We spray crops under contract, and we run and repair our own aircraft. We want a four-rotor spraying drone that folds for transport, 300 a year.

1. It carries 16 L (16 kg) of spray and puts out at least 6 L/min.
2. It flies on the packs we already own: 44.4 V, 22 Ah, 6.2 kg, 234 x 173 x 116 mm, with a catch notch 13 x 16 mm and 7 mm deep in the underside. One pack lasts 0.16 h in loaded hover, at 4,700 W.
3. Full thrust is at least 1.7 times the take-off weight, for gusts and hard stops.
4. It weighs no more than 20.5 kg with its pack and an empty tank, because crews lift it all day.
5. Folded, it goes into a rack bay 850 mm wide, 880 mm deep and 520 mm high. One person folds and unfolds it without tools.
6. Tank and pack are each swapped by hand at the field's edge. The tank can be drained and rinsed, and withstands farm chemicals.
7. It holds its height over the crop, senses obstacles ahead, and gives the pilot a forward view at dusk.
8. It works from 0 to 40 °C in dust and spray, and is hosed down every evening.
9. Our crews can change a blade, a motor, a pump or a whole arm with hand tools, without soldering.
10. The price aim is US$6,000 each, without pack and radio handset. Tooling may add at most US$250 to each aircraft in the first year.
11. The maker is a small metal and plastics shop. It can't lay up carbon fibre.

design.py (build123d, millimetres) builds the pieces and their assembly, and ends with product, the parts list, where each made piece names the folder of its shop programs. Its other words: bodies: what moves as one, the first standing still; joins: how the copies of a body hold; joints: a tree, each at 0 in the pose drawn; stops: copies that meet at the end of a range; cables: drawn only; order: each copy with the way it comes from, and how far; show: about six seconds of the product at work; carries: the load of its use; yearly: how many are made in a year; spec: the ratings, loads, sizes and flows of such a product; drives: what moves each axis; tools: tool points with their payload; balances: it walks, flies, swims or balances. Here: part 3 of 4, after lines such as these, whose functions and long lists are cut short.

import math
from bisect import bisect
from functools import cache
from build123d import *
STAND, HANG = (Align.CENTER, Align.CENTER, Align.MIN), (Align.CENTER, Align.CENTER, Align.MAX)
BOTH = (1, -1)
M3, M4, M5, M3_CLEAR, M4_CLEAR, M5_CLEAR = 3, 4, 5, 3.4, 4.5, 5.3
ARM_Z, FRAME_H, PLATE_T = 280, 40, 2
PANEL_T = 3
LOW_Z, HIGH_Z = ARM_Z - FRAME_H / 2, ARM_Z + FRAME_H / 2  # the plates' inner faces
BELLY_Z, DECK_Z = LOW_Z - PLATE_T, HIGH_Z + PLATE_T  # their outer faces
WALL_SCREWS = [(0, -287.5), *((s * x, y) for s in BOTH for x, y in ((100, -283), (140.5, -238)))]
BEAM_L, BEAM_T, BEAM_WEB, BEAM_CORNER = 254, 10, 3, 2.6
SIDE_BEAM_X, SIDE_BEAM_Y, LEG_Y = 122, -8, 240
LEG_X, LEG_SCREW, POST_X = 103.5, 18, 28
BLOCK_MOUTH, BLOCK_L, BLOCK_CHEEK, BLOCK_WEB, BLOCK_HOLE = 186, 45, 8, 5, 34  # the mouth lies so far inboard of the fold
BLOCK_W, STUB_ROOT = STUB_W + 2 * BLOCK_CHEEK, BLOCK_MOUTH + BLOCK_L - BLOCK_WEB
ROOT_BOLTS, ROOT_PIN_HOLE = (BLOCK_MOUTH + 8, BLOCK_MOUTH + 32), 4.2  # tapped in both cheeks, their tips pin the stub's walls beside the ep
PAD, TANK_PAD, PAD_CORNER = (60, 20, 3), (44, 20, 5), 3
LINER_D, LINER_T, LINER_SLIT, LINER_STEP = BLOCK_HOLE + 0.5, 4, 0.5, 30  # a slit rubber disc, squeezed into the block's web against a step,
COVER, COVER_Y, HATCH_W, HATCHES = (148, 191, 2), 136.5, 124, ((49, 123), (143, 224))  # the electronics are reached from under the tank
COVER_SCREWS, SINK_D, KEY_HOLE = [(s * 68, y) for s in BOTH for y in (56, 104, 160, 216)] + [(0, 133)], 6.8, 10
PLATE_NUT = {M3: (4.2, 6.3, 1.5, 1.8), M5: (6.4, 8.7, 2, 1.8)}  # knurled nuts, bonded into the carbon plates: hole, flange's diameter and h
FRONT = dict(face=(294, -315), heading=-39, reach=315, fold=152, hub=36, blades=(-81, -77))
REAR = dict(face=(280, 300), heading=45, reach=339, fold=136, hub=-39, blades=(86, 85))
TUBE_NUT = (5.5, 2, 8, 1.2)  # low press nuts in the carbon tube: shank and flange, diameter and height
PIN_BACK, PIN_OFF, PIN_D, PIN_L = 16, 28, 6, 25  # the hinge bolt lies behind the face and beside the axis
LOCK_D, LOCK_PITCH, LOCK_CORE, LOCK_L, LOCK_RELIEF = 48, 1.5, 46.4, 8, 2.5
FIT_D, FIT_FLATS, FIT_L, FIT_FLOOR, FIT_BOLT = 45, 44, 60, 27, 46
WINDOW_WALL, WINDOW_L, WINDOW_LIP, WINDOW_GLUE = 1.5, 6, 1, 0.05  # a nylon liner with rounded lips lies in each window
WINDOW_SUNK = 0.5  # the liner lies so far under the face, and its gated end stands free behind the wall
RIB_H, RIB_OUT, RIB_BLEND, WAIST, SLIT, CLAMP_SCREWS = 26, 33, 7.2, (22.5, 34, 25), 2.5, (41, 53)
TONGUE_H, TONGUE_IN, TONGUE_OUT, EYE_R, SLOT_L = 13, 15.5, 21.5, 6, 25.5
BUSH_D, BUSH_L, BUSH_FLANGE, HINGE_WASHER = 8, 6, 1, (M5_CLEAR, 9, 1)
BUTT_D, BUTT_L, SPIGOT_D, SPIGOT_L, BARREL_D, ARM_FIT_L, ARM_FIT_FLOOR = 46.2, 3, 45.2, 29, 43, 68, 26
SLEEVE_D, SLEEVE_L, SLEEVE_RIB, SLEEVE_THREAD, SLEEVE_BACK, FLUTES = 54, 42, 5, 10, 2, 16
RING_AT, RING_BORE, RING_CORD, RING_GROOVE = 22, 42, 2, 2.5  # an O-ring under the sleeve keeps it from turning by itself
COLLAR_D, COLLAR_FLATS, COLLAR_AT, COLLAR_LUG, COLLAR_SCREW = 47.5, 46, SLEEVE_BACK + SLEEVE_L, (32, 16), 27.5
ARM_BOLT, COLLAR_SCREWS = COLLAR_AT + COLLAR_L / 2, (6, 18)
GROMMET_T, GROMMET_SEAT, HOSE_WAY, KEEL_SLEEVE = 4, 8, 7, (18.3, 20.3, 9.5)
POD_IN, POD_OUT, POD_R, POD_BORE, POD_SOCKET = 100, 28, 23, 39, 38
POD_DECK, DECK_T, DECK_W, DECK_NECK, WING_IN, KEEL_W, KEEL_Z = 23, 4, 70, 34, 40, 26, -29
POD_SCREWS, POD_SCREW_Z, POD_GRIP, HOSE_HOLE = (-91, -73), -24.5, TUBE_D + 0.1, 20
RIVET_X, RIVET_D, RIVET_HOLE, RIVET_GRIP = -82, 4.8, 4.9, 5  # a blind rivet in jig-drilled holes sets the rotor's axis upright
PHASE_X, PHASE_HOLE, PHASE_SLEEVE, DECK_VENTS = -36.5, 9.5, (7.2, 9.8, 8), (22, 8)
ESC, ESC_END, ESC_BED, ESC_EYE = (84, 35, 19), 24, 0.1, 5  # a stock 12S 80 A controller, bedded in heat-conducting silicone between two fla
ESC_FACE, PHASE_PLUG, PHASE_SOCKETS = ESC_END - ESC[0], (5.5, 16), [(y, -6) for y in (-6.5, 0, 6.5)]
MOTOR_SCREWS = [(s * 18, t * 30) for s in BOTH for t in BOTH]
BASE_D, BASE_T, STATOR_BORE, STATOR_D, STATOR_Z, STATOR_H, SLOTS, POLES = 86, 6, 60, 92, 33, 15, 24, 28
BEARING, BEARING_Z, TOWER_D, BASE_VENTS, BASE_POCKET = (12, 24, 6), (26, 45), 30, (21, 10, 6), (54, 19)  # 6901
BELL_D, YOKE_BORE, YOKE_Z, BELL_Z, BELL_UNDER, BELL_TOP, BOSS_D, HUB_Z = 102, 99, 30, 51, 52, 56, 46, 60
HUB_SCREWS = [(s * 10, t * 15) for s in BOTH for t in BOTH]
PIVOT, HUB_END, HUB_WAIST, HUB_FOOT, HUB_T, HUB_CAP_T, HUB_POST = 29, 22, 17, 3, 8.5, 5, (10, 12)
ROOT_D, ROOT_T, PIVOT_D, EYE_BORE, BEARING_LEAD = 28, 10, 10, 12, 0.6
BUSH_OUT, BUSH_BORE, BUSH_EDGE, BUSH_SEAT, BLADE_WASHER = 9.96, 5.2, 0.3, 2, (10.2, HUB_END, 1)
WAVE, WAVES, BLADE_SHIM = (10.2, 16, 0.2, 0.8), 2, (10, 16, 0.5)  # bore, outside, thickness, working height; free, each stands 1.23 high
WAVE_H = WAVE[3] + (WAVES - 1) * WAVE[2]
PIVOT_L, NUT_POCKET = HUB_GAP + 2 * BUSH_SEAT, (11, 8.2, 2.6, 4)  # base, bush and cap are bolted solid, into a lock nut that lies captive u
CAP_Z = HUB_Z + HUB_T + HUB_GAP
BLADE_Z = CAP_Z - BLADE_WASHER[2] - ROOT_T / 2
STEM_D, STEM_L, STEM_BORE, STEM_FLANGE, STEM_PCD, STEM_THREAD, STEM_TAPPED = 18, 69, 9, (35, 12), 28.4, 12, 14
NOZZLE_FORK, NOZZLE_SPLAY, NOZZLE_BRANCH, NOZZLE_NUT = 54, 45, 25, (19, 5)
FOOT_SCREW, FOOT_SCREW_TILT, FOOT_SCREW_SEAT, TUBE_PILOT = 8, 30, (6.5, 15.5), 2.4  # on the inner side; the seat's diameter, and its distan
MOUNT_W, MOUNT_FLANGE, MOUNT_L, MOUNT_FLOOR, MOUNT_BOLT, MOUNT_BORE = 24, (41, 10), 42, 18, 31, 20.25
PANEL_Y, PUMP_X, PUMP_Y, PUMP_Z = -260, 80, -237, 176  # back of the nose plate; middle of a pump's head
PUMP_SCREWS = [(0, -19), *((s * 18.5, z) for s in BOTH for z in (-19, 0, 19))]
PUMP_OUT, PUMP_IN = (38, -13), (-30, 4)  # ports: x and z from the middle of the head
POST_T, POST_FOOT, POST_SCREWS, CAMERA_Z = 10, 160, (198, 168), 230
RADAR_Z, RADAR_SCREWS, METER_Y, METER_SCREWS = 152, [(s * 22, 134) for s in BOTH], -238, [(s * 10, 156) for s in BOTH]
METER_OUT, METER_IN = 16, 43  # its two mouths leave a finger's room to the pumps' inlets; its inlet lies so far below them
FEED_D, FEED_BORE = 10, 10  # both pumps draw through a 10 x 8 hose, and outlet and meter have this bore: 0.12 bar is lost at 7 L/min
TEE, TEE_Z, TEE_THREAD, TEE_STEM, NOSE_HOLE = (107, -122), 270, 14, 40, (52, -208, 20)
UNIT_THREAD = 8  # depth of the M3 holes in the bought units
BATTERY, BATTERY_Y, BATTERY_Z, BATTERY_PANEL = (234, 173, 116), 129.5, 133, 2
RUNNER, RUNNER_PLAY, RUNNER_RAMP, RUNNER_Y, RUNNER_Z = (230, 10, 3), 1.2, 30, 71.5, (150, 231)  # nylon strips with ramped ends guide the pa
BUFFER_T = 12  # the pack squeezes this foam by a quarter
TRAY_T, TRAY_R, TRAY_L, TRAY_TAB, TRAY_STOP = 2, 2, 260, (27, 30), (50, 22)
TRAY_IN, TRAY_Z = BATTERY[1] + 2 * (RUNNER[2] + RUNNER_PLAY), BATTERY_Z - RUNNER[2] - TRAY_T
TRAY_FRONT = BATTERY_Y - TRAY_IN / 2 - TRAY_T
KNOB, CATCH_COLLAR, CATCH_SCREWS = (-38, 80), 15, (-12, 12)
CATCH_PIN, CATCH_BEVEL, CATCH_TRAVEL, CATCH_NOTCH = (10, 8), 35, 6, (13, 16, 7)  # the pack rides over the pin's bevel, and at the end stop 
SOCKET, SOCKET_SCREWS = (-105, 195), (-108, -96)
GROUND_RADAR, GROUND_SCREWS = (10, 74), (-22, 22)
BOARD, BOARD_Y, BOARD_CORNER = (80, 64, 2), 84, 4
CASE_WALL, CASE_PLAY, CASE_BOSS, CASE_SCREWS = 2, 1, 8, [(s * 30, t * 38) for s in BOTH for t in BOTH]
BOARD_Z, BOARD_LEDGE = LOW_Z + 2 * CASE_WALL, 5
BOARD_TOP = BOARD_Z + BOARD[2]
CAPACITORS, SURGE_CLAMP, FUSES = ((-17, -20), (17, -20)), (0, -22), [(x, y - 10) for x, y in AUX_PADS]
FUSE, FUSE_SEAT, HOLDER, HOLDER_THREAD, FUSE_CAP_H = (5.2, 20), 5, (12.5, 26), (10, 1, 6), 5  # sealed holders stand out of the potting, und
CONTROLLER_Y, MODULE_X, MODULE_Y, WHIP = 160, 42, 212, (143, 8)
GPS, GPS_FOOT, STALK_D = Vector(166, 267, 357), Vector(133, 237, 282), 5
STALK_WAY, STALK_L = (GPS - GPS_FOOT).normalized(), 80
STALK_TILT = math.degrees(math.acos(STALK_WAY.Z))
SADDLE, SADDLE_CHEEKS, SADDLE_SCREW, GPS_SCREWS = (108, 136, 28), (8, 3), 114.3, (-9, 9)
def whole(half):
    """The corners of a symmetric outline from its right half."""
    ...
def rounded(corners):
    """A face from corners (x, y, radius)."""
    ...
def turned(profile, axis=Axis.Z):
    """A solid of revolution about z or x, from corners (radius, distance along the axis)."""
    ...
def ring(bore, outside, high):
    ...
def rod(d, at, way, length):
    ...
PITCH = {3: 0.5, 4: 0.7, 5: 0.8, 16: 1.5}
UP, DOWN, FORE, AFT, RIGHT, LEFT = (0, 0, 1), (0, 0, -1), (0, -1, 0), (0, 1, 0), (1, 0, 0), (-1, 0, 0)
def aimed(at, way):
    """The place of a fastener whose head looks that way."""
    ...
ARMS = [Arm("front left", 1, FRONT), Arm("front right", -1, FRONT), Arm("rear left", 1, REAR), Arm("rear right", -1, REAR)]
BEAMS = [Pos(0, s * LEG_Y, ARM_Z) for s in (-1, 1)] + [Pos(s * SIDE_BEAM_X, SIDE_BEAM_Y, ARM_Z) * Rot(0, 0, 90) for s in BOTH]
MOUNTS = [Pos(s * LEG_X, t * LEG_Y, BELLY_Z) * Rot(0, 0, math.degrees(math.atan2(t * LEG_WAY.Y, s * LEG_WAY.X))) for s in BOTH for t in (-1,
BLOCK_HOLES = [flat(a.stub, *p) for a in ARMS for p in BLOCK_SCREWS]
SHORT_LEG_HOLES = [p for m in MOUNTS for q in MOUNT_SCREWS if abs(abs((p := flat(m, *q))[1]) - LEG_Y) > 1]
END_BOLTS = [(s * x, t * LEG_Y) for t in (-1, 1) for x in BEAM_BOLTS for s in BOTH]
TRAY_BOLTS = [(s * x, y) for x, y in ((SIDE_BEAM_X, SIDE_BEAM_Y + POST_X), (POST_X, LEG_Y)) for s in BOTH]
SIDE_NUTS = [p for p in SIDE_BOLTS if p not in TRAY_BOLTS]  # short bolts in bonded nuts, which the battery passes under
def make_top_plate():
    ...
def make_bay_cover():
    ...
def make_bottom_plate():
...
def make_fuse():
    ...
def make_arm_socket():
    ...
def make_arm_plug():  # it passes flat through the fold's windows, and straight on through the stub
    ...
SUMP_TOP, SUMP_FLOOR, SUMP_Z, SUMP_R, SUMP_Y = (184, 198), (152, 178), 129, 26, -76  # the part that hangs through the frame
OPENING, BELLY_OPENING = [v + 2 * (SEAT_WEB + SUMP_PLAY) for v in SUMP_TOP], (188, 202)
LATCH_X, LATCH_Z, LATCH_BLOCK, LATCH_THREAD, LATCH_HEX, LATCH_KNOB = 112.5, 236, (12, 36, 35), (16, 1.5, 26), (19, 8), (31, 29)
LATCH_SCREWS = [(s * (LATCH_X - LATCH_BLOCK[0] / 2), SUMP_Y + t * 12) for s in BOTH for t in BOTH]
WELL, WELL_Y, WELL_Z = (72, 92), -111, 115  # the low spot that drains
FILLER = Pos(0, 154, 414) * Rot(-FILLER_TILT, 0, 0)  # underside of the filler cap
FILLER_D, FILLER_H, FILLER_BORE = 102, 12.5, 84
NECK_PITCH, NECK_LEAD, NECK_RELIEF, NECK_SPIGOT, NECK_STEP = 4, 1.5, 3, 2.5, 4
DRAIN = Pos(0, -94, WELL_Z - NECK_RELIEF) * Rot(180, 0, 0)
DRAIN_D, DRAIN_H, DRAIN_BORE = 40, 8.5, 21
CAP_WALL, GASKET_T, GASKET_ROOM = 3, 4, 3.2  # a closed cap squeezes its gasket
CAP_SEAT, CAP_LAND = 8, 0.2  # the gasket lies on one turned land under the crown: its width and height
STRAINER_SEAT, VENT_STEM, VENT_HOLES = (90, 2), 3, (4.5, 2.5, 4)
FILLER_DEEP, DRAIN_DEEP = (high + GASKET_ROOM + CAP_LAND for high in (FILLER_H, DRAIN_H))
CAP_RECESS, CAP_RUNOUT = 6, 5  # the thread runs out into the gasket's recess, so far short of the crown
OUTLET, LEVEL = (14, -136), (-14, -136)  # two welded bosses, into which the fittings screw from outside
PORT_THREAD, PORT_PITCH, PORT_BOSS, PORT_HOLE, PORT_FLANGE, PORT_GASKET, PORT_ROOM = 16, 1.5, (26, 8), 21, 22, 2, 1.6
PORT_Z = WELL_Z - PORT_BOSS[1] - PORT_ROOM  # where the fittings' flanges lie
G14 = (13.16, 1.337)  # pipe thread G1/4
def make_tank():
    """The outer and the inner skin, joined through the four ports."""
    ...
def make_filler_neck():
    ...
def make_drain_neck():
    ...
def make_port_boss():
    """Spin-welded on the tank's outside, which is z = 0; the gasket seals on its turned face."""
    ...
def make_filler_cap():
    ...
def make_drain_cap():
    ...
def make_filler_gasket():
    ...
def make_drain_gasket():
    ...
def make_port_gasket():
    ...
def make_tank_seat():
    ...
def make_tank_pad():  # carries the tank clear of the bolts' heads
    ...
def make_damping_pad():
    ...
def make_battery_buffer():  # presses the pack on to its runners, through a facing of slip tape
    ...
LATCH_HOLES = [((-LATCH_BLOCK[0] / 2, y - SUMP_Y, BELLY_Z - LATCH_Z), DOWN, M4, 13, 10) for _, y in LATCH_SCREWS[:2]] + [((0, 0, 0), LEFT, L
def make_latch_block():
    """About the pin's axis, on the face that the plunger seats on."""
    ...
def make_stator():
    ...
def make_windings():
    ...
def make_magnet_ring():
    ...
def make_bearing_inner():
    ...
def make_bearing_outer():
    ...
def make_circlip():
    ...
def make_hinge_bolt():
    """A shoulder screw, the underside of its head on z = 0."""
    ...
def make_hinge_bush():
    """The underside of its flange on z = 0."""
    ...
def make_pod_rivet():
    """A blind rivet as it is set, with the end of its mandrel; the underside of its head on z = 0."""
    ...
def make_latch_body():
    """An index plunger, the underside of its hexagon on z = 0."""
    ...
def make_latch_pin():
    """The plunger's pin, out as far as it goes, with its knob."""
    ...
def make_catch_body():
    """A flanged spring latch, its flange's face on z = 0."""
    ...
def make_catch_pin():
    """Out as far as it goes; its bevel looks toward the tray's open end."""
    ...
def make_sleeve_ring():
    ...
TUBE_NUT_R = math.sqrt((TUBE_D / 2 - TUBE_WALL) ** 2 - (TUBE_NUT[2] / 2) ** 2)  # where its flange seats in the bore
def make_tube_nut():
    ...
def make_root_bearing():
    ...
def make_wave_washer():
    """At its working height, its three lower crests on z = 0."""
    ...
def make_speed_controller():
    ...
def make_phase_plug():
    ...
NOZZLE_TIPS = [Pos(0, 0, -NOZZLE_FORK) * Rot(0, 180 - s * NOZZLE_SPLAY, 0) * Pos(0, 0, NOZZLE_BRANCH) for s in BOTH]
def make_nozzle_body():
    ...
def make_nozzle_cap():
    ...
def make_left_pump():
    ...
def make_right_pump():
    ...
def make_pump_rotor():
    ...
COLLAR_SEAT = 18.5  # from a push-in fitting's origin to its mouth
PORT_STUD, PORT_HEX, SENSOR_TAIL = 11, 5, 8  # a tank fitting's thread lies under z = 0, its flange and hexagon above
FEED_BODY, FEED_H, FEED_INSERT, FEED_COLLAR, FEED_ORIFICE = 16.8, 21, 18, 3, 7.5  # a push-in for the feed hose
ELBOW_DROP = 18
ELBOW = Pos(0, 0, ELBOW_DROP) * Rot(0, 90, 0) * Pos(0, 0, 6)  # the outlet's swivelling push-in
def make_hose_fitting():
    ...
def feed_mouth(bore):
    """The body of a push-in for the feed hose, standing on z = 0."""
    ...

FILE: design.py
def make_feed_fitting():
    with BuildPart() as body:
        add([feed_mouth(FEED_ORIFICE), turned([(FEED_ORIFICE / 2, -7), (G14[0] / 2 - 0.8, -7), (G14[0] / 2, -6.2), (G14[0] / 2, 0), (FEED_ORIFICE / 2, 0)])])
        with BuildSketch():
            RegularPolygon(8.5, 6, major_radius=False)
            Circle(7, mode=Mode.SUBTRACT)
        extrude(amount=5.5)
    return body.part


def make_feed_collar():
    r, low, top = FEED_D / 2, FEED_H - 4.5, FEED_H + FEED_COLLAR
    with BuildPart() as collar:
        add(turned([(r + 0.1, low), (r + 0.95, low), (r + 0.95, FEED_H + 1.1), (r + 2, FEED_H + 1.1), (r + 2, top), (r + 0.1, top)]))
    return collar.part


def port_stud():
    with BuildPart() as stud:
        add([rod(PORT_THREAD, (0, 0, 0), DOWN, PORT_STUD), rod(PORT_FLANGE, (0, 0, 0), UP, 1.5)])
        with BuildSketch():
            RegularPolygon(9.5, 6, major_radius=False)
        extrude(amount=PORT_HEX)
    return stud.part


def make_tank_outlet():
    screen = PORT_STUD + 4.5
    with BuildPart() as body:
        add([port_stud(), rod(14, (0, 0, 0), DOWN, screen + 4.5), rod(FEED_BODY + 1, (0, 0, 0), UP, ELBOW_DROP + 9)])
        add(ELBOW * feed_mouth(FEED_BORE - 1))
        add([rod(FEED_BORE, (0, 0, ELBOW_DROP + FEED_BORE / 2), DOWN, 60), rod(FEED_BORE - 1, (0, 0, ELBOW_DROP), RIGHT, 10)], mode=Mode.SUBTRACT)
        add([rod(6, Vector(0, 0, -screen) - Vector(way) * 8, way, 16) for way in (RIGHT, AFT)], mode=Mode.SUBTRACT)  # mesh covers these windows and the end
    return body.part


def make_release_collar():
    with BuildPart() as collar:
        add(turned([(4.1, 14), (4.95, 14), (4.95, 18.6), (7, 18.6), (7, 21), (4.1, 21)]))
    return collar.part


def make_flow_meter():
    """About its own axis at the height of the pumps' inlets."""
    top, face = PUMP_Z + PUMP_IN[1], PANEL_Y - METER_Y
    with BuildPart() as meter:
        add([rod(26, (0, 0, -METER_IN), UP, METER_IN + 10), rod(14, (-METER_OUT, 0, 0), RIGHT, 2 * METER_OUT)])
        with Locations((0, face / 2, METER_SCREWS[0][1] - top)):
            Box(30, -face, 14)
        add([rod(G14[0], (0, 0, -METER_IN), UP, 9), rod(FEED_BORE, (0, 0, -METER_IN), UP, METER_IN + 5), rod(8.2, (-METER_OUT, 0, 0), RIGHT, 2 * METER_OUT)] + [rod(M3, (x, face, z - top), AFT, UNIT_THREAD) for x, z in METER_SCREWS], mode=Mode.SUBTRACT)
    return meter.part


def make_hose_tee():
    """About the middle of its run."""
    with BuildPart() as tee:
        add([rod(12, (0, -17, 0), AFT, 34), rod(TEE_THREAD, (0, 0, 0), DOWN, TEE_STEM), rod(18, (0, 0, LOW_Z - TEE_Z), UP, 3)])
        add([rod(6.2, (0, -17, 0), AFT, 34), rod(6, (0, 0, 0), DOWN, TEE_STEM), rod(8.2, (0, 0, -TEE_STEM), UP, 16), rod(10, (0, 0, -TEE_STEM), UP, 6)], mode=Mode.SUBTRACT)
    return tee.part


CAMERA_D, LAMP_X, LAMP_D = 29, 34, 22


def make_camera_bar():
    """Its back on z = 0, looking along z."""
    with BuildPart() as bar:
        with BuildSketch():
            SlotOverall(106, 40)
        extrude(amount=CAMERA_D)
        fillet(bar.edges().group_by(Axis.Z)[-1], 2)
        with BuildSketch(Plane.XY.offset(CAMERA_D)):
            SlotOverall(97, 31)
        extrude(amount=-1.5, mode=Mode.SUBTRACT)
        add(turned([(0, CAMERA_D - 2), (6.5, CAMERA_D - 2), (6.5, CAMERA_D + 4), (4.5, CAMERA_D + 5), (4, CAMERA_D + 4), (0, CAMERA_D + 5)]))
        with Locations((12, -27, 0), (-12, -27, 0)):  # the two lugs of its foot
            Box(9, 18, 5, align=STAND)
        add([rod(LAMP_D, (s * LAMP_X, 0, CAMERA_D), DOWN, 4) for s in BOTH] + [rod(M3, (s * POST_X, 0, 0), UP, UNIT_THREAD) for s in BOTH], mode=Mode.SUBTRACT)
    return bar.part


def make_lamp_lens():
    with BuildPart() as lens:
        Cylinder(LAMP_D / 2, 4, align=STAND)
        chamfer(lens.edges().sort_by(Axis.Z)[-1], 0.8)
    return lens.part


def make_obstacle_radar():
    """Its feet on z = 0, looking along z."""
    with BuildPart() as radar:
        with BuildSketch(Plane.XY.offset(8)):
            add(rounded(whole([(27, -32, 2), (34, -25, 2), (34, 26, 2), (29, 31, 2), (14, 31, 2), (10, 35, 2)])))
        extrude(amount=22)
        fillet(radar.edges().group_by(Axis.Z)[-1], 1.2)
        add([rod(9, (x, z - RADAR_Z, 0), UP, 9) for x, z in RADAR_SCREWS] + [rod(10, (0, 30, 16), AFT, 16)])
        with Locations((0, 22, 0)):
            Box(20, 8, 9, align=STAND)
        add([rod(M3, (x, z - RADAR_Z, 0), UP, UNIT_THREAD) for x, z in RADAR_SCREWS], mode=Mode.SUBTRACT)
    return radar.part


def case(length, width, high, corner=4):
    with BuildPart() as box:
        with BuildSketch():
            RectangleRounded(length, width, corner)
        extrude(amount=high)
        chamfer(box.edges().group_by(Axis.Z)[-1], 1)
    return box.part


def make_ground_radar():
    with BuildPart() as radar:
        add(case(70, 48, 15))
        add([rod(M3, (x, 0, 0), UP, UNIT_THREAD) for x in GROUND_SCREWS], mode=Mode.SUBTRACT)
    return radar.part


def make_battery():
    with BuildPart() as pack:
        with BuildSketch(Plane.YZ), Locations((0, BATTERY[2] / 2)):
            RectangleRounded(*BATTERY[1:], 10)
        extrude(amount=BATTERY[0] / 2, both=True)
        chamfer(pack.faces().filter_by(Axis.X).edges(), 3)
        with BuildSketch(Plane.YZ.offset(-BATTERY[0] / 2)), Locations((0, BATTERY[2] / 2)):  # the end panel, sunk in its frame
            RectangleRounded(BATTERY[1] - 24, BATTERY[2] - 24, 4)
        extrude(amount=BATTERY_PANEL, mode=Mode.SUBTRACT)
        with BuildSketch(Plane.XY.offset(BATTERY[2] / 2 + 14)), Locations((-BATTERY[0] / 2, 0)):  # carrying handle
            RectangleRounded(48, 110, 12)
            RectangleRounded(34, 92, 6, mode=Mode.SUBTRACT)
        extrude(amount=14)
        with Locations((KNOB[0], KNOB[1] - BATTERY_Y, 0)):  # steel-lined notch in its case for the catch's pin
            Box(*CATCH_NOTCH, align=STAND, mode=Mode.SUBTRACT)
    return pack.part


def make_power_socket():
    """On the tray's front wall, which is y = 0; its mouth looks to -x."""
    with BuildPart() as socket:
        with Locations((0, -8, 0)):
            Box(30, 16, 28)
        with Locations((-15, -9, 0)):
            Box(16, 9, 22, mode=Mode.SUBTRACT)
        add([rod(M3, (x - SOCKET[0], 0, 0), FORE, UNIT_THREAD) for x in SOCKET_SCREWS], mode=Mode.SUBTRACT)
    return socket.part


def make_power_plug():
    with BuildPart() as plug:
        with Locations((-15, -9, 0)):
            Box(16, 9, 22)
        with Locations((-30, -9, 0)):
            Box(30, 14, 26)
        chamfer(plug.edges().group_by(Axis.X)[0], 2)
    return plug.part


def make_gps_aerial():
    with BuildPart() as disc:
        add(turned([(0, 0), (19, 0), (22, 2), (22, 5), (19, 6.5), (17.5, 10), (15, 11), (0, 11.5)]))
        add([rod(M3, (0, y, 0), UP, 6) for y in GPS_SCREWS], mode=Mode.SUBTRACT)
    return disc.part


def make_whip_aerial():
    with BuildPart() as whip:
        add(turned([(0, 9), (3.175, 9), (3.175, 0), (5, 0), (5, -28), (4, -32), (3, -152), (2, -156), (0, -156)]))
    return whip.part


def make_level_sensor():
    with BuildPart() as sensor:
        add([port_stud(), turned([(0, -PORT_STUD - 10), (5, -PORT_STUD - 5), (5, 0), (4, SENSOR_TAIL), (0, SENSOR_TAIL)])])
    return sensor.part


def make_vent_valve():
    """A rubber umbrella under the cap's crown, which is z = 0: it lets air in and no liquid out."""
    r = VENT_STEM / 2
    with BuildPart() as valve:
        add(turned([(0, -1.5), (2, -1.5), (7.5, -0.5), (7.5, 0), (r, 0), (r, CAP_WALL), (r + 0.5, CAP_WALL), (r - 0.5, CAP_WALL + 1.2), (0, CAP_WALL + 1.2)]))
    return valve.part


def make_nose_grommet():
    r, bore, flange, lip = NOSE_HOLE[2] / 2, 7.5, 12.5, 2
    with BuildPart() as grommet:
        add(turned([(bore, lip), (flange, lip), (flange, 0), (r, 0), (r, -PLATE_T), (r + 0.8, -PLATE_T), (r - 0.5, -PLATE_T - lip), (bore, -PLATE_T - lip)]))
        fillet(grommet.edges().filter_by(GeomType.CIRCLE).group_by(SortBy.RADIUS)[-1], 0.8)
    return grommet.part


def make_strainer():
    r, lip = FILLER_BORE / 2 - 0.5, STRAINER_SEAT[0] / 2 - 0.4
    with BuildPart() as basket:
        add(turned([(r - 1, 1.2), (lip, 1.2), (lip, 0), (r, 0), (r - 4, -50), (0, -50), (0, -49), (r - 5, -49)]))
        with Locations((0, 0, -50)), PolarLocations(22, 8):
            Cylinder(6, 4, mode=Mode.SUBTRACT)
    return basket.part


# ---------------------------------------------------------------- standard parts
HEADS = {"ISO7380": {3: (5.7, 1.65, 2), 4: (7.6, 2.2, 2.5), 5: (9.5, 2.75, 3)}, "ISO4762": {3: (5.5, 3, 2.5), 4: (7, 4, 3)}, "ISO10642": {3: (6.72, 1.86, 2)}, "TAPPING": {2.9: (5.5, 2.4, 2)}}
LOCK_NUTS = {M4: (7, 3.2, 1.8), M5: (8, 4.7, 1.5)}


def screw(name):
    """A screw by its standard name."""
    kind, size = name.split()
    d, length = (float(v) for v in size.lstrip("M").split("x"))
    across, high, key = HEADS[kind][d]
    r, sunk = across / 2, high * (kind == "ISO10642")
    head = {"ISO4762": [(r, high - 0.3), (r - 0.3, high)], "ISO10642": []}.get(kind, [(r, 0.15 * high), (0.88 * r, 0.48 * high), (0.68 * r, 0.8 * high), (0.45 * r, high)])
    with BuildPart() as piece:
        add(turned([(0, -length), (0.38 * d, -length), (d / 2, 0.12 * d - length), (d / 2, -sunk), (r, 0), *head, (0, high - sunk)]))
        with BuildSketch(Plane.XY.offset(high - sunk)):
            RegularPolygon(key / 2, 6, major_radius=False)
        extrude(amount=-0.55 * high, mode=Mode.SUBTRACT)
    return piece.part

def nut(d, flats, high, crown=0):
    with BuildPart() as piece:
        with BuildSketch():
            RegularPolygon(flats / 2, 6, major_radius=False)
        extrude(amount=high)
        if crown:
            Cylinder(0.46 * flats, high + crown, align=STAND)
        Hole(d / 2)
    return piece.part


def plate_nut(d):
    hole, across, high, shank = PLATE_NUT[d]
    with BuildPart() as piece:
        add(turned([(d / 2, -shank), (hole / 2, -shank), (hole / 2, 0), (across / 2, 0), (across / 2, high), (d / 2, high)]))
    return piece.part


# ---------------------------------------------------------------- where each copy goes
HERE = Location()
PANEL = Plane.XZ.offset(-PANEL_Y).location  # x to the right, y up, z forward
PUMPS = [Pos(s * PUMP_X, PUMP_Y, PUMP_Z) for s in BOTH]
METER = Pos(0, METER_Y, PUMP_Z + PUMP_IN[1])
PUMP_PORTS = [p * aimed((s * x, 0, z), (s * x, 0, 0)) for x, z in (PUMP_OUT, PUMP_IN) for s, p in zip(BOTH, PUMPS)]
FEED = METER * aimed((0, 0, -METER_IN), DOWN)
PLUG = Pos(SOCKET[0], TRAY_FRONT, SOCKET[1])
on_panel = lambda points: [PANEL * Pos(x, z, PANEL_T) for x, z in points]
above = lambda points, z: [Pos(x, y, z) for x, y in points]
below = lambda points, z: [aimed((x, y, z), DOWN) for x, y in points]
POWER = Pos(0, BOARD_Y)
CATCH = Pos(*KNOB, TRAY_Z) * Rot(180, 0, 0)
LATCHES = [Pos(s * LATCH_X, SUMP_Y, LATCH_Z) * Rot(0, 0, 90 - 90 * s) for s in BOTH]
DRAW_OFF = Plane((*OUTLET, PORT_Z), x_dir=(-OUTLET[0], METER_Y - OUTLET[1], 0), z_dir=DOWN).location
MASTS = [Rot(0, 0, math.degrees(math.atan2(STALK_WAY.Y, s * STALK_WAY.X))) for s in BOTH]
AERIALS = [Pos(s * GPS.X, GPS.Y, GPS.Z) * turn for s, turn in zip(BOTH, MASTS)]
PLACES = {
    "Bottom plate": [Pos(0, 0, BELLY_Z)],
    "Top plate": [Pos(0, 0, HIGH_Z)],
    "Bay cover": [Pos(0, 0, DECK_Z)],
    "Cover nut": below(COVER_SCREWS, HIGH_Z),
    "Cover screw": above(COVER_SCREWS, DECK_Z + COVER[2] - SINK_D / 2 + HEADS["ISO10642"][M3][0] / 2),
    "Nose grommet": above([(s * NOSE_HOLE[0], NOSE_HOLE[1]) for s in BOTH], LOW_Z),
    "Nose wall": [Pos(0, 0, ARM_Z)],
    "Truss beam": BEAMS,
    "Root block": [a.stub for a in ARMS],
    "Root liner": [a.stub * Plane((BLOCK_BACK + LINER_T * (a.hand < 0), 0, 0), x_dir=(0, a.hand, 0), z_dir=(a.hand, 0, 0)).location for a in ARMS],
    "Arm stub": [a.stub for a in ARMS],
    "Root bolt": [a.stub * aimed((-u, s * BLOCK_W / 2, 0), (0, s, 0)) for a in ARMS for u in ROOT_BOLTS for s in BOTH],
    "Upper block screw": above(BLOCK_HOLES, DECK_Z),
    "Lower block screw": below(BLOCK_HOLES, BELLY_Z),
    "Upper wall screw": above(WALL_SCREWS, DECK_Z),
    "Lower wall screw": below(WALL_SCREWS, BELLY_Z),
    "Frame bolt": above(END_BOLTS + TRAY_BOLTS[:2], DECK_Z),
    "Side bolt": above(SIDE_NUTS, DECK_Z),
    "Side nut": below(SIDE_NUTS, BELLY_Z),
    "Frame nut": below(TRAY_BOLTS, BELLY_Z - TRAY_T),
    "Stub fitting": [a.stub * a.flip for a in ARMS],
    "Stub clamp screw": [a.stub * a.flip * Pos(-u, PIN_OFF, RIB_H / 2) for a in ARMS for u in CLAMP_SCREWS],
    "Stub bolt": [a.stub * aimed((-FIT_BOLT, 0, s * FIT_FLATS / 2), (0, 0, s)) for a in ARMS for s in BOTH],
    "Window liner": [half * Plane((s * (WINDOW_SUNK + WINDOW_L / 2), 0, 0), x_dir=(0, -a.hand, 0), z_dir=(s, 0, 0)).location for a in ARMS for half, s in ((a.stub, -1), (a.arm, 1))],
    "Hinge bolt": [a.pin * Pos(0, 0, RIB_H / 2) for a in ARMS],
    "Hinge washer": [a.pin * aimed((0, 0, -RIB_H / 2), DOWN) for a in ARMS],
    "Hinge nut": [a.pin * aimed((0, 0, -RIB_H / 2 - HINGE_WASHER[2]), DOWN) for a in ARMS],
    "Hinge bush": [a.pin * aimed((0, 0, s * TONGUE_H / 2), (0, 0, s)) for a in ARMS for s in BOTH],
    "Arm fitting": [a.arm * a.flip for a in ARMS],
    "Sleeve ring": [a.arm * Plane.YZ.offset(RING_AT).location for a in ARMS],
    "Lock sleeve": [a.arm * Pos(SLEEVE_BACK, 0) * Rot(0, 90, 0) for a in ARMS],
    "Clamp collar": [a.arm * a.flip for a in ARMS],
    "Collar screw": [a.arm * a.flip * Pos(COLLAR_AT + u, COLLAR_SCREW, COLLAR_LUG[1] / 2) for a in ARMS for u in COLLAR_SCREWS],
    "Arm bolt": [a.arm * aimed((ARM_BOLT, 0, s * COLLAR_FLATS / 2), (0, 0, s)) for a in ARMS for s in BOTH],
    "Tube nut": [a.arm * aimed((ARM_BOLT, 0, s * TUBE_NUT_R), (0, 0, s)) for a in ARMS for s in BOTH],
    "Front tube": [a.arm for a in ARMS[:2]],
    "Rear tube": [a.arm for a in ARMS[2:]],
    "Motor pod": [a.pod for a in ARMS],
    "Pod screw": [a.pod * aimed((x, -KEEL_W / 2, POD_SCREW_Z), FORE) for a in ARMS for x in POD_SCREWS],
    "Pod rivet": [a.pod * Pos(RIVET_X, 0, POD_DECK) for a in ARMS],
    "Speed controller": [a.pod for a in ARMS],
    "Phase plug": [a.pod * aimed((ESC_END, *p), RIGHT) for a in ARMS for p in PHASE_SOCKETS],
    "Lamp dome": [a.pod * Pos(POD_OUT, 0) * Rot(0, 90, 0) for a in ARMS],
    "Motor base": [a.pod for a in ARMS],
    "Motor screw": [a.pod * p for a in ARMS for p in below(MOTOR_SCREWS, POD_DECK - DECK_T)],
    "Phase sleeve": [a.pod * Pos(PHASE_X, 0, POD_DECK + BASE_T - PHASE_SLEEVE[2]) for a in ARMS],
    "Stator": [a.pod for a in ARMS],
    "Windings": [a.pod for a in ARMS],
    "Bearing outer": [a.pod * Pos(0, 0, z) for a in ARMS for z in BEARING_Z],
    "Bearing inner": [a.pod * Pos(0, 0, z) for a in ARMS for z in BEARING_Z],
    "Rotor cap": [a.hub for a in ARMS],
    "Magnet ring": [a.hub for a in ARMS],
    "Rotor shaft": [a.hub for a in ARMS],
    "Rotor shim": [a.hub * Pos(0, 0, TOWER_TOP) for a in ARMS],
    "Rotor circlip": [a.hub * Pos(0, 0, BEARING_Z[0] - 1.02) for a in ARMS],
    "Hub base": [a.hub * Pos(0, 0, HUB_Z) for a in ARMS],
    "Hub screw": [a.hub * p for a in ARMS for p in above(HUB_SCREWS, HUB_Z + HUB_FOOT)],
    "Blade bush": [p * Pos(0, 0, HUB_Z + HUB_T - BUSH_SEAT) for a in ARMS for p in a.pivots],
    "Wave washer": [p * Pos(0, 0, HUB_Z + HUB_T + k * WAVE[2]) for a in ARMS for p in a.pivots for k in range(WAVES)],
    "Blade shim": [p * Pos(0, 0, HUB_Z + HUB_T + WAVE_H) for a in ARMS for p in a.pivots],
    "Blade washer": [p * Pos(0, 0, z) for a in ARMS for p in a.pivots for z in (BLADE_Z - ROOT_T / 2 - BLADE_WASHER[2], BLADE_Z + ROOT_T / 2)],
    "Root bearing": [p * Pos(0, 0, -ROOT_T / 2) for a in ARMS for p in a.blades],
    "Root insert": [p for a in ARMS for p in a.blades],
    "CCW blade": [p for a in ARMS if a.spin > 0 for p in a.blades],
    "CW blade": [p for a in ARMS if a.spin < 0 for p in a.blades],
    "Hub cap": [a.hub * Pos(0, 0, CAP_Z) for a in ARMS],
    "Blade bolt": [p * Pos(0, 0, CAP_Z + HUB_CAP_T) for a in ARMS for p in a.pivots],
    "Blade nut": [p * Pos(0, 0, HUB_Z + NUT_POCKET[3]) * Rot(180, 0, 0) for a in ARMS for p in a.pivots],
    "Keel sleeve": [a.stem for a in ARMS],
    "Hose grommet": [a.stem * Pos(0, 0, -GROMMET_SEAT) for a in ARMS],
    "Nozzle stem": [a.stem for a in ARMS],
    "Stem screw": [a.stem * aimed((s * STEM_PCD / 2, 0, -STEM_FLANGE[1]), DOWN) for a in ARMS for s in BOTH],
    "Nozzle body": [a.nozzle for a in ARMS],
    "Nozzle nut": [a.nozzle * Rot(180, 0, 0) for a in ARMS],
    "Nozzle cap": [a.nozzle * p for a in ARMS for p in NOZZLE_TIPS],
    "Landing frame": LEG_PLACES,
    "Leg mount": MOUNTS,
    "Leg bolt": [m * MOUNT_CROSS for m in MOUNTS],
    "Leg nut": [m * MOUNT_CROSS * aimed((0, 0, -MOUNT_W), DOWN) for m in MOUNTS],
    "Leg screw": above(SHORT_LEG_HOLES, LOW_Z),
    "Skid foot": FEET,
    "Foot screw": [foot * aimed((0, FOOT_SCREW_SEAT[1], FOOT_SCREW), AFT) for foot in FEET],
    "Nose post": [Pos(s * POST_X - POST_T / 2, 0) * Plane.YZ.location for s in BOTH],
    "Nose plate": [PANEL],
    "Post screw": on_panel([(s * POST_X, z) for s in BOTH for z in POST_SCREWS]),
    "Left pump": PUMPS[:1],
    "Right pump": PUMPS[1:],
    "Pump rotor": PUMPS,
    "Pump screw": on_panel([(s * PUMP_X + x, PUMP_Z + z) for s in BOTH for x, z in PUMP_SCREWS]),
    "Flow meter": [METER],
    "Meter screw": on_panel(METER_SCREWS),
    "Hose fitting": PUMP_PORTS,
    "Fitting collar": PUMP_PORTS,
    "Feed fitting": [FEED],
    "Feed collar": [FEED],
    "Hose tee": [Pos(s * TEE[0], TEE[1], TEE_Z) for s in BOTH],
    "Tee collar": below([(s * TEE[0], TEE[1]) for s in BOTH], TEE_Z - TEE_STEM + COLLAR_SEAT),
    "Tee nut": below([(s * TEE[0], TEE[1]) for s in BOTH], BELLY_Z),
    "Obstacle radar": on_panel([(0, RADAR_Z)]),
    "Radar screw": [aimed((x, PANEL_Y, z), AFT) for x, z in RADAR_SCREWS],
    "Camera bar": [PANEL * Pos(0, CAMERA_Z)],
    "Lamp lens": [PANEL * Pos(s * LAMP_X, CAMERA_Z, CAMERA_D - 4) for s in BOTH],
    "Camera screw": [aimed((s * POST_X, PANEL_Y + POST_T, CAMERA_Z), AFT) for s in BOTH],
    "Battery tray": [HERE],
    "Battery runner": above([(0, BATTERY_Y + s * RUNNER_Y) for s in BOTH], TRAY_Z + TRAY_T) + [Pos(0, BATTERY_Y + s * TRAY_IN / 2, z) * Rot(90 * s, 0, 0) for s in BOTH for z in RUNNER_Z],
    "Battery buffer": above([(s * 60, BATTERY_Y + 20) for s in BOTH], BELLY_Z - BUFFER_T),
    "Battery": [Pos(0, BATTERY_Y, BATTERY_Z)],
    "Catch body": [CATCH],
    "Catch pin": [CATCH],
    "Catch screw": above([(KNOB[0], KNOB[1] + y) for y in CATCH_SCREWS], TRAY_Z + TRAY_T),
    "Ground radar": [Pos(*GROUND_RADAR, TRAY_Z) * Rot(180, 0, 0)],
    "Ground radar screw": above([(GROUND_RADAR[0] + x, GROUND_RADAR[1]) for x in GROUND_SCREWS], TRAY_Z + TRAY_T),
    "Power socket": [PLUG],
    "Socket screw": [aimed((x, TRAY_FRONT + TRAY_T, SOCKET[1]), AFT) for x in SOCKET_SCREWS],
    "Power plug": [PLUG],
    "Power board": [POWER * Pos(0, 0, BOARD_Z)],
    "Arm socket": [POWER * p for p in ARM_SOCKETS],
    "Arm plug": [POWER * p for p in ARM_SOCKETS],
    "Fuse holder": [POWER * p for p in above(FUSES, BOARD_TOP)],
    "Fuse": [POWER * p for p in above(FUSES, BOARD_TOP + FUSE_SEAT)],
    "Fuse cap": [POWER * p for p in above(FUSES, BOARD_TOP + HOLDER[1])],
    "Board case": [POWER],
    "Potting": [POWER],
    "Case screw": below([(x, BOARD_Y + y) for x, y in CASE_SCREWS], BELLY_Z),
    "Damping pad": above([(0, CONTROLLER_Y + s * 13) for s in BOTH] + [(s * MODULE_X, MODULE_Y) for s in BOTH], LOW_Z),
    "Flight controller": [Pos(0, CONTROLLER_Y, LOW_Z + PAD[2])],
    "Receiver": [Pos(MODULE_X, MODULE_Y, LOW_Z + PAD[2])],
    "Power module": [Pos(-MODULE_X, MODULE_Y, LOW_Z + PAD[2])],
    "Whip aerial": [Pos(s * WHIP[0], WHIP[1], BELLY_Z) for s in BOTH],
    "Whip nut": [Pos(s * WHIP[0], WHIP[1], LOW_Z) for s in BOTH],
    "Left aerial foot": [HERE],
    "Right aerial foot": [HERE],
    "Saddle screw": [aimed((s * SADDLE_SCREW, LEG_Y + BEAM_T / 2 + SADDLE_CHEEKS[1], ARM_Z), AFT) for s in BOTH],
    "Aerial stalk": [Pos(s * GPS_FOOT.X, GPS_FOOT.Y, GPS_FOOT.Z) * turn * Rot(0, STALK_TILT, 0) for s, turn in zip(BOTH, MASTS)],
    "Aerial head": AERIALS,
    "GPS aerial": AERIALS,
    "Aerial screw": [place * p for place in AERIALS for p in below([(0, y) for y in GPS_SCREWS], -2)],
    "Tank seat": [Pos(s * OPENING[0] / 2, SUMP_Y, DECK_Z) * Rot(0, 0, -90 * s) for s in BOTH] + [Pos(0, SUMP_Y + s * OPENING[1] / 2, DECK_Z) * Rot(0, 0, 90 - 90 * s) for s in BOTH],
    "Tank pad": above([(x, -LEG_Y) for x in (-57, 0, 57)] + [(0, LEG_Y)], DECK_Z) + [Pos(s * 88, y, DECK_Z) * Rot(0, 0, 90) for s in BOTH for y in (85, 195)]
    + [a.stub * Pos(-BLOCK_MOUTH - BLOCK_L / 2, 0, DECK_Z - ARM_Z) * Rot(0, 0, 90) for a in ARMS[:2]],
    "Latch block": LATCHES,
    "Latch screw": above(LATCH_SCREWS, LOW_Z),
    "Latch body": [p * Rot(0, 90, 0) for p in LATCHES],
    "Latch pin": [p * Rot(0, 90, 0) for p in LATCHES],
    "Tank": [HERE],
    "Filler neck": [FILLER],
    "Drain neck": [DRAIN],
    "Port boss": below([OUTLET, LEVEL], WELL_Z),
    "Tank outlet": [DRAW_OFF],
    "Outlet collar": [DRAW_OFF * ELBOW],
    "Level sensor": below([LEVEL], PORT_Z),
    "Port gasket": below([OUTLET, LEVEL], WELL_Z - PORT_BOSS[1]),
    "Drain cap": [DRAIN],
    "Drain gasket": [DRAIN * Pos(0, 0, DRAIN_DEEP - CAP_LAND - GASKET_T)],
    "Strainer": [FILLER * Pos(0, 0, FILLER_H - STRAINER_SEAT[1])],
    "Filler gasket": [FILLER * Pos(0, 0, FILLER_DEEP - CAP_LAND - GASKET_T)],
    "Vent valve": [FILLER * Pos(0, 0, FILLER_DEEP)],
    "Filler cap": [FILLER],
}
SCREWS = {  # every screw in metal without a lock nut is set with medium threadlocker
    "Root bolt": "ISO7380 M4x12", "Upper block screw": "ISO7380 M4x10", "Lower block screw": "ISO7380 M4x10", "Upper wall screw": "TAPPING 2.9x9.5", "Lower wall screw": "TAPPING 2.9x9.5",
    "Frame bolt": "ISO7380 M5x55", "Stub clamp screw": "ISO4762 M3x20", "Stub bolt": "ISO7380 M4x6", "Collar screw": "ISO4762 M3x16", "Arm bolt": "ISO7380 M4x6", "Pod screw": "ISO4762 M4x25",
    "Motor screw": "ISO4762 M4x10", "Hub screw": "ISO7380 M4x10", "Blade bolt": "ISO7380 M5x30", "Stem screw": "ISO4762 M3x20", "Leg bolt": "ISO7380 M4x30", "Leg screw": "ISO7380 M5x12",
    "Post screw": "ISO7380 M3x10", "Pump screw": "ISO7380 M3x10", "Meter screw": "ISO7380 M3x10", "Radar screw": "ISO7380 M3x10", "Camera screw": "ISO7380 M3x16", "Ground radar screw": "ISO7380 M3x8",
    "Socket screw": "ISO7380 M3x8", "Case screw": "TAPPING 2.9x9.5", "Cover screw": "ISO10642 M3x8", "Side bolt": "ISO7380 M5x50", "Foot screw": "TAPPING 2.9x9.5", "Catch screw": "ISO7380 M4x8",
    "Latch screw": "ISO7380 M4x10", "Saddle screw": "TAPPING 2.9x19", "Aerial screw": "ISO7380 M3x6",
}
NUTS = {"Frame nut": M5, "Hinge nut": M5, "Blade nut": M5, "Leg nut": M4}


def copies(name, piece=None):
    """Every copy of a piece, in its place."""
    piece = piece or (screw(SCREWS[name]) if name in SCREWS else nut(NUTS[name], *LOCK_NUTS[NUTS[name]]))
    return [place * piece for place in PLACES[name]]


if __name__ == "__main__":
    assembly = Compound(children=[
        *copies("Bottom plate", make_bottom_plate()),  # Bottom plate
        *copies("Top plate", make_top_plate()),  # Top plate
        *copies("Bay cover", make_bay_cover()),  # Bay cover
        *copies("Cover nut", plate_nut(M3)),  # Cover nut
        *copies("Cover screw"),  # Cover screw
        *copies("Nose grommet", make_nose_grommet()),  # Nose grommet
        *copies("Nose wall", make_nose_wall()),  # Nose wall
        *copies("Truss beam", make_truss_beam()),  # Truss beam
        *copies("Root block", make_root_block()),  # Root block
        *copies("Root liner", make_root_liner()),  # Root liner
        *copies("Arm stub", make_arm_stub()),  # Arm stub
        *copies("Root bolt"),  # Root bolt
        *copies("Upper block screw"),  # Upper block screw
        *copies("Lower block screw"),  # Lower block screw
        *copies("Upper wall screw"),  # Upper wall screw
        *copies("Lower wall screw"),  # Lower wall screw
        *copies("Frame bolt"),  # Frame bolt
        *copies("Frame nut"),  # Frame nut
        *copies("Side bolt"),  # Side bolt
        *copies("Side nut", plate_nut(M5)),  # Side nut
        *copies("Stub fitting", make_stub_fitting()),  # Stub fitting
        *copies("Stub clamp screw"),  # Stub clamp screw
        *copies("Stub bolt"),  # Stub bolt
        *copies("Window liner", make_window_liner()),  # Window liner
        *copies("Hinge bolt", make_hinge_bolt()),  # Hinge bolt
        *copies("Hinge washer", ring(*HINGE_WASHER)),  # Hinge washer
        *copies("Hinge nut"),  # Hinge nut
        *copies("Hinge bush", make_hinge_bush()),  # Hinge bush
        *copies("Arm fitting", make_arm_fitting()),  # Arm fitting
        *copies("Sleeve ring", make_sleeve_ring()),  # Sleeve ring
        *copies("Lock sleeve", make_lock_sleeve()),  # Lock sleeve
        *copies("Clamp collar", make_clamp_collar()),  # Clamp collar
        *copies("Collar screw"),  # Collar screw
        *copies("Arm bolt"),  # Arm bolt
        *copies("Tube nut", make_tube_nut()),  # Tube nut
        *copies("Front tube", make_front_tube()),  # Front tube
        *copies("Rear tube", make_rear_tube()),  # Rear tube
        *copies("Motor pod", make_motor_pod()),  # Motor pod
        *copies("Pod screw"),  # Pod screw
        *copies("Pod rivet", make_pod_rivet()),  # Pod rivet
        *copies("Speed controller", make_speed_controller()),  # Speed controller
        *copies("Phase plug", make_phase_plug()),  # Phase plug
        *copies("Lamp dome", make_lamp_dome()),  # Lamp dome
        *copies("Motor base", make_motor_base()),  # Motor base
        *copies("Motor screw"),  # Motor screw
        *copies("Phase sleeve", make_phase_sleeve()),  # Phase sleeve
        *copies("Stator", make_stator()),  # Stator
        *copies("Windings", make_windings()),  # Windings
        *copies("Bearing outer", make_bearing_outer()),  # Bearing outer
        *copies("Bearing inner", make_bearing_inner()),  # Bearing inner
        *copies("Rotor cap", make_rotor_cap()),  # Rotor cap
        *copies("Magnet ring", make_magnet_ring()),  # Magnet ring
        *copies("Rotor shaft", make_rotor_shaft()),  # Rotor shaft
        *copies("Rotor shim", ring(12, 15.8, 1)),  # Rotor shim
        *copies("Rotor circlip", make_circlip()),  # Rotor circlip
        *copies("Hub base", make_hub_base()),  # Hub base
        *copies("Hub screw"),  # Hub screw
        *copies("Blade bush", make_blade_bush()),  # Blade bush
        *copies("Wave washer", make_wave_washer()),  # Wave washer
        *copies("Blade shim", ring(*BLADE_SHIM)),  # Blade shim
        *copies("Blade washer", ring(*BLADE_WASHER)),  # Blade washer
        *copies("Root insert", make_root_insert()),  # Root insert
        *copies("Root bearing", make_root_bearing()),  # Root bearing
        *copies("CCW blade", make_ccw_blade()),  # CCW blade
        *copies("CW blade", make_cw_blade()),  # CW blade
        *copies("Hub cap", make_hub_cap()),  # Hub cap
        *copies("Blade bolt"),  # Blade bolt
        *copies("Blade nut"),  # Blade nut
        *copies("Keel sleeve", make_keel_sleeve()),  # Keel sleeve
        *copies("Hose grommet", make_hose_grommet()),  # Hose grommet
        *copies("Nozzle stem", make_nozzle_stem()),  # Nozzle stem
        *copies("Stem screw"),  # Stem screw
        *copies("Nozzle body", make_nozzle_body()),  # Nozzle body
        *copies("Nozzle nut", nut(STEM_THREAD, *NOZZLE_NUT)),  # Nozzle nut
        *copies("Nozzle cap", make_nozzle_cap()),  # Nozzle cap
        *copies("Landing frame", make_landing_frame()),  # Landing frame
        *copies("Leg mount", make_leg_mount()),  # Leg mount
        *copies("Leg bolt"),  # Leg bolt
        *copies("Leg nut"),  # Leg nut
        *copies("Leg screw"),  # Leg screw
        *copies("Skid foot", make_skid_foot()),  # Skid foot
        *copies("Foot screw"),  # Foot screw
        *copies("Nose post", make_nose_post()),  # Nose post
        *copies("Nose plate", make_nose_plate()),  # Nose plate
        *copies("Post screw"),  # Post screw
        *copies("Left pump", make_left_pump()),  # Left pump
        *copies("Right pump", make_right_pump()),  # Right pump
        *copies("Pump rotor", make_pump_rotor()),  # Pump rotor
        *copies("Pump screw"),  # Pump screw
        *copies("Flow meter", make_flow_meter()),  # Flow meter
        *copies("Meter screw"),  # Meter screw
        *copies("Hose fitting", make_hose_fitting()),  # Hose fitting
        *copies("Fitting collar", make_release_collar()),  # Fitting collar
        *copies("Feed fitting", make_feed_fitting()),  # Feed fitting
        *copies("Feed collar", make_feed_collar()),  # Feed collar
        *copies("Hose tee", make_hose_tee()),  # Hose tee
        *copies("Tee collar", make_release_collar()),  # Tee collar
        *copies("Tee nut", nut(TEE_THREAD, 17, 4)),  # Tee nut
        *copies("Obstacle radar", make_obstacle_radar()),  # Obstacle radar
        *copies("Radar screw"),  # Radar screw
        *copies("Camera bar", make_camera_bar()),  # Camera bar
        *copies("Lamp lens", make_lamp_lens()),  # Lamp lens
        *copies("Camera screw"),  # Camera screw
        *copies("Battery tray", make_battery_tray()),  # Battery tray
        *copies("Battery runner", make_battery_runner()),  # Battery runner
        *copies("Battery buffer", make_battery_buffer()),  # Battery buffer
        *copies("Battery", make_battery()),  # Battery
        *copies("Catch body", make_catch_body()),  # Catch body
        *copies("Catch pin", make_catch_pin()),  # Catch pin
        *copies("Catch screw"),  # Catch screw
        *copies("Ground radar", make_ground_radar()),  # Ground radar
        *copies("Ground radar screw"),  # Ground radar screw
        *copies("Power socket", make_power_socket()),  # Power socket
        *copies("Socket screw"),  # Socket screw
        *copies("Power plug", make_power_plug()),  # Power plug
        *copies("Power board", make_power_board()),  # Power board
        *copies("Arm socket", make_arm_socket()),  # Arm socket
        *copies("Arm plug", make_arm_plug()),  # Arm plug
        *copies("Fuse holder", make_fuse_holder()),  # Fuse holder
        *copies("Fuse", make_fuse()),  # Fuse
        *copies("Fuse cap", make_fuse_cap()),  # Fuse cap
        *copies("Board case", make_board_case()),  # Board case
        *copies("Potting", make_potting()),  # Potting
        *copies("Case screw"),  # Case screw
        *copies("Damping pad", make_damping_pad()),  # Damping pad
        *copies("Flight controller", case(72, 48, 17)),  # Flight controller
        *copies("Receiver", case(56, 34, 14)),  # Receiver
        *copies("Power module", case(56, 34, 14)),  # Power module
        *copies("Whip aerial", make_whip_aerial()),  # Whip aerial
        *copies("Whip nut", nut(6.35, 8, 2)),  # Whip nut
        *copies("Left aerial foot", make_left_aerial_foot()),  # Left aerial foot
        *copies("Right aerial foot", make_right_aerial_foot()),  # Right aerial foot
        *copies("Saddle screw"),  # Saddle screw
        *copies("Aerial stalk", make_aerial_stalk()),  # Aerial stalk
        *copies("Aerial head", make_aerial_head()),  # Aerial head
        *copies("GPS aerial", make_gps_aerial()),  # GPS aerial
        *copies("Aerial screw"),  # Aerial screw
        *copies("Tank seat", make_tank_seat()),  # Tank seat
        *copies("Tank pad", make_tank_pad()),  # Tank pad
        *copies("Latch block", make_latch_block()),  # Latch block
        *copies("Latch screw"),  # Latch screw
        *copies("Latch body", make_latch_body()),  # Latch body
        *copies("Latch pin", make_latch_pin()),  # Latch pin
        *copies("Tank", make_tank()),  # Tank
        *copies("Filler neck", make_filler_neck()),  # Filler neck
        *copies("Drain neck", make_drain_neck()),  # Drain neck
        *copies("Port boss", make_port_boss()),  # Port boss
        *copies("Tank outlet", make_tank_outlet()),  # Tank outlet
        *copies("Outlet collar", make_feed_collar()),  # Outlet collar
        *copies("Level sensor", make_level_sensor()),  # Level sensor
        *copies("Port gasket", make_port_gasket()),  # Port gasket
        *copies("Drain cap", make_drain_cap()),  # Drain cap
        *copies("Drain gasket", make_drain_gasket()),  # Drain gasket
        *copies("Strainer", make_strainer()),  # Strainer
        *copies("Filler gasket", make_filler_gasket()),  # Filler gasket
        *copies("Vent valve", make_vent_valve()),  # Vent valve
        *copies("Filler cap", make_filler_cap()),  # Filler cap
    ])

# ---------------------------------------------------------------- product
ALU, BLACK, CARBON = "aluminium 6061-T6", "#2b2b2d paint", "#323234 plastic"
ANODISED, NYLON, ORANGE = "#2c2c2e anodised", "#3c3c3e plastic", "#f04a28 plastic"


def thread(d, pitch, start, end, male=False):
    return {"male": male, "d": d, "pitch": pitch, "from": list(start), "to": list(end)}


def tapped(holes):
    return [thread(d, PITCH[d], at, Vector(at) + Vector(way) * deep[0]) for at, way, d, _, *deep in holes if deep]


def made(name, material, finish, folder=None, **more):
    return {name: {"folder": folder or name.lower().replace(" ", "_"), "material": material, "finish": finish, **more}}


def bought(names, what, grams, finish="black plastic", material="plastic", **more):
    return {name: {"bought": what, "grams": grams, "finish": finish, "material": material, **more} for name in names.split(", ")}


MOTOR = "frameless outrunner motor 9215, 100 KV, 44.4 V, 80 A peak"
PUMP = "brushless motor with diaphragm pump head, pressure switch and driver, 44.4 V 60 W, 3.5 L/min"
NOZZLE = "twin nozzle head with drip valve, quarter-turn caps and 110-02 flat-fan tips"  # its inlet is a push-in for the 6 mm hose
CARBON_TUBE = "roll-wrapped carbon tube 40 x 36 with a glass outer ply, 100 GPa along it, cut to {} and drilled"
CARBON_SHEET = "carbon sheet 2 mm with glass outer plies, cut and drilled as the {} frame plate"
CAMERA = "camera 120 degrees with two LED lamps, 12 V 8 W"
FITTING = "push-in fitting G1/4 with sealing ring, 8 mm tube, straight, 10 bar"
FEED_FITTING = "push-in fitting G1/4 with sealing ring, 10 mm tube, straight, 10 bar"
OUTLET_FITTING = "self-sealing swivel push-in elbow M16 x 1.5 with suction screen, full bore, 10 mm tube"
FUSE_HOLDER = "upright board fuse holder 5 x 20 with screw cap and O-ring, IP67, 10 A"
BULKHEAD_TEE = "push-in bulkhead tee M14 x 1, 8 mm to 2 x 6 mm"
CONNECTOR = "sealed anti-spark battery connector, two poles and four signal pins, 180 A, 350 A for 10 s"
LATCH, BATTERY_CATCH = "index plunger M16x1.5, pin 8, travel 8, with rest position", "spring latch with flange for two M4, bevelled pin 10 x 8, travel 6"
PORT_STUD_THREAD = [thread(PORT_THREAD, PORT_PITCH, (0, 0, -1), (0, 0, -PORT_STUD), True)]
pump_threads = lambda s: [thread(M3, 0.5, (x, PANEL_Y - PUMP_Y, z), (x, PANEL_Y - PUMP_Y + UNIT_THREAD, z)) for x, z in PUMP_SCREWS] + [
    thread(*G14, (s * x, 0, z), (s * (x - math.copysign(9, x)), 0, z)) for x, z in (PUMP_OUT, PUMP_IN)]
PIECES = {
    **bought("Top plate", CARBON_SHEET.format("top"), 278, CARBON, "carbon fibre"), **bought("Bottom plate", CARBON_SHEET.format("bottom"), 346, CARBON, "carbon fibre"), **made("Nose plate", "phenolic laminate", CARBON), **made("Bay cover", "phenolic laminate", CARBON),
    **made("Nose wall", "PA6-GF30", CARBON), **made("Truss beam", ALU, ANODISED), **made("Root block", ALU, ANODISED, threads=tapped(BLOCK_DRILLED)), **made("Arm stub", "aluminium A356", "#323234 paint", threads=tapped(STUB_HOLES)),
    **made("Stub fitting", ALU, ANODISED, threads=tapped(STUB_FITTING_HOLES) + [thread(LOCK_D, LOCK_PITCH, (0, 0, 0), (-LOCK_L, 0, 0), True)]),
    **made("Arm fitting", "aluminium 7075-T6", ANODISED), **made("Root liner", "rubber EPDM", "black rubber"), **made("Phase sleeve", "silicone", "black rubber"),
    **made("Lock sleeve", ALU, ANODISED, threads=[thread(LOCK_D, LOCK_PITCH, (0, 0, 0), (0, 0, SLEEVE_THREAD))]), **made("Clamp collar", ALU, ANODISED, threads=tapped(COLLAR_HOLES)),
    **made("Window liner", "PA6", "black plastic"),
    **made("Motor pod", ALU, ANODISED, threads=tapped(POD_HOLES)), **made("Lamp dome", "PC", "#d0d0d0 plastic"), **made("Motor base", ALU, ANODISED, threads=tapped(BASE_HOLES)),
    **made("Rotor cap", ALU, ANODISED, threads=tapped(BELL_HOLES)), **made("Rotor shaft", "stainless steel 420", "stainless steel"),
    **made("Hub base", "aluminium 7075-T6", ANODISED), **made("Hub cap", "aluminium 7075-T6", ANODISED), **made("Blade bush", "stainless steel 303", "stainless steel"),
    **made("Root insert", "aluminium 7075-T6", ANODISED), **made("CCW blade", "PA6-GF30", NYLON), **made("CW blade", "PA6-GF30", NYLON),
    **made("Nozzle stem", ALU, ANODISED, threads=[thread(STEM_THREAD, 1, (0, 0, -STEM_L), (0, 0, STEM_TAPPED - STEM_L))]),
    **made("Landing frame", ALU, ANODISED), **made("Leg mount", ALU, ANODISED, threads=tapped(MOUNT_HOLES)), **made("Skid foot", "rubber EPDM", "black rubber"),
    **made("Nose post", ALU, ANODISED, threads=tapped(POST_HOLES)), **made("Battery tray", "aluminium 5052-H32", ANODISED),
    **made("Left aerial foot", "PA12", "black plastic"), **made("Right aerial foot", "PA12", "black plastic"), **made("Aerial head", "PA12", "black plastic"), **made("Aerial stalk", "aluminium 7075-T6", ANODISED),
    **made("Power board", "FR4", "green"), **made("Board case", "PA12", "black plastic"), **made("Tank seat", "rubber EPDM", "black rubber"), **made("Battery buffer", "foam", "black rubber"),
    **made("Battery runner", "PA6", "black plastic"), **made("Tank pad", "rubber EPDM", "black rubber"), **made("Damping pad", "foam", "black rubber"),
    **made("Latch block", ALU, ANODISED, threads=tapped(LATCH_HOLES)), **made("Port boss", "HDPE", ORANGE, threads=[thread(PORT_THREAD, PORT_PITCH, (0, 0, PORT_BOSS[1]), (0, 0, -NECK_SPIGOT))]),
    **made("Tank", "HDPE", ORANGE),
    **made("Filler neck", "HDPE", ORANGE, threads=[thread(FILLER_D, NECK_PITCH, (0, 0, FILLER_H - NECK_LEAD), (0, 0, -NECK_RELIEF), True)]),
    **made("Drain neck", "HDPE", ORANGE, threads=[thread(DRAIN_D, NECK_PITCH, (0, 0, DRAIN_H - NECK_LEAD), (0, 0, -NECK_RELIEF), True)]),
    **made("Hose grommet", "rubber EPDM", "black rubber"), **made("Keel sleeve", "silicone", "black rubber"),
    **made("Filler cap", "PP", CARBON, threads=[thread(FILLER_D, NECK_PITCH, (0, 0, 0), (0, 0, FILLER_DEEP - CAP_RUNOUT))]),
    **made("Drain cap", "PP", "light grey plastic", threads=[thread(DRAIN_D, NECK_PITCH, (0, 0, 0), (0, 0, DRAIN_DEEP - CAP_RUNOUT))]),
    **made("Filler gasket", "rubber FKM", "black rubber"), **made("Drain gasket", "rubber FKM", "black rubber"), **made("Port gasket", "rubber FKM", "black rubber"),
    **bought("Stator", MOTOR, 225, "steel", "laminated silicon steel"), **bought("Windings", MOTOR, 150, "copper", "copper"), **bought("Magnet ring", MOTOR, 155, BLACK, "steel ring with neodymium magnets"),
    "Bearing inner": {"bought": "BEARING 6901"}, "Bearing outer": {"bought": "BEARING 6901"}, "Sleeve ring": {"bought": f"ORING {RING_BORE}x{RING_CORD}"},
    **bought("Cover nut", "knurled press nut M3 for laminates, shank 4.2 x 1.8, flange 6.3", 0.4, "stainless steel", "stainless steel 304", threads=[thread(M3, 0.5, (0, 0, -PLATE_NUT[M3][3]), (0, 0, PLATE_NUT[M3][2]))]),
    **bought("Side nut", "knurled press nut M5 for laminates, shank 6.4 x 1.8, flange 8.7", 0.8, "stainless steel", "stainless steel 304", threads=[thread(M5, 0.8, (0, 0, -PLATE_NUT[M5][3]), (0, 0, PLATE_NUT[M5][2]))]),
    **bought("Blade washer", "nylon shim washer 10.2 x 22 x 1", 0.3, material="PA6"), **bought("Pod rivet", "blind rivet 4.8 x 10, dome, stainless, grip 4 to 6", 3, "black paint", "stainless steel 304", set=True),
    **bought("Hinge bolt", "shoulder screw 6 x 25, M5, ISO 7379, 12.9", 9.3, "blackened steel", "alloy steel 12.9", threads=[thread(M5, 0.8, (0, 0, -PIN_L - 2.4), (0, 0, -PIN_L - 9.5), True)]),
    **bought("Hinge washer", "washer ISO 7092, 5.3 x 9 x 1", 0.3, "stainless steel", "stainless steel 304"),
    **bought("Front tube", CARBON_TUBE.format(tube_end(FRONT) - ARM_FIT_FLOOR), 84, CARBON, "carbon fibre"), **bought("Rear tube", CARBON_TUBE.format(tube_end(REAR) - ARM_FIT_FLOOR), 93, CARBON, "carbon fibre"),
    **bought("Tube nut", "knurled press nut M4 for laminates, shank 5.5 x 2, flange 8", 0.5, "stainless steel", "stainless steel 304", threads=[thread(M4, 0.7, (0, 0, TUBE_NUT[1]), (0, 0, -TUBE_NUT[3]))]),
    **bought("Wave washer", "wave spring washer 10 x 16 x 0.2, for 10 mm shaft, 30 N", 0.2, "bright steel", "stainless spring steel 301", flexible=True),
    **bought("Blade shim", "shim ring 10 x 16 x 0.5, stainless, DIN 988", 0.5, "stainless steel", "stainless steel 304"),
    **bought("Root bearing", "wrapped composite bush 10 x 12 x 10", 2.6, "tin-plated steel", "mild steel strip with sintered bronze and PTFE lining"),
    **bought("Fuse holder", FUSE_HOLDER, 4, threads=[thread(*HOLDER_THREAD[:2], (0, 0, HOLDER[1]), (0, 0, HOLDER[1] - HOLDER_THREAD[2] - 1))]),
    **bought("Fuse cap", FUSE_HOLDER, 1.5, threads=[thread(*HOLDER_THREAD[:2], (0, 0, 0), (0, 0, -HOLDER_THREAD[2]), True)]), **bought("Fuse", "ceramic fuse 5 x 20, T 5 A, 125 V DC", 1, "nickel", "ceramic"),
    **bought("Nose grommet", "push-in rubber bush with barb, for a 20 mm hole in a 2 mm panel, bore 15", 1.8, "black rubber", "rubber", flexible=True),
    **bought("Vent valve", "umbrella vent valve 15 mm, opens at 5 mbar", 0.4, "black rubber", "rubber FKM", flexible=True),
    **bought("Rotor circlip", "shaft circlip DIN 471 12 x 1, groove 11.5 x 1.1", 0.5, "blackened steel", "spring steel", flexible=True), **bought("Rotor shim", "shim ring 12 x 15.8 x 1, steel", 0.7, "steel", "steel"),
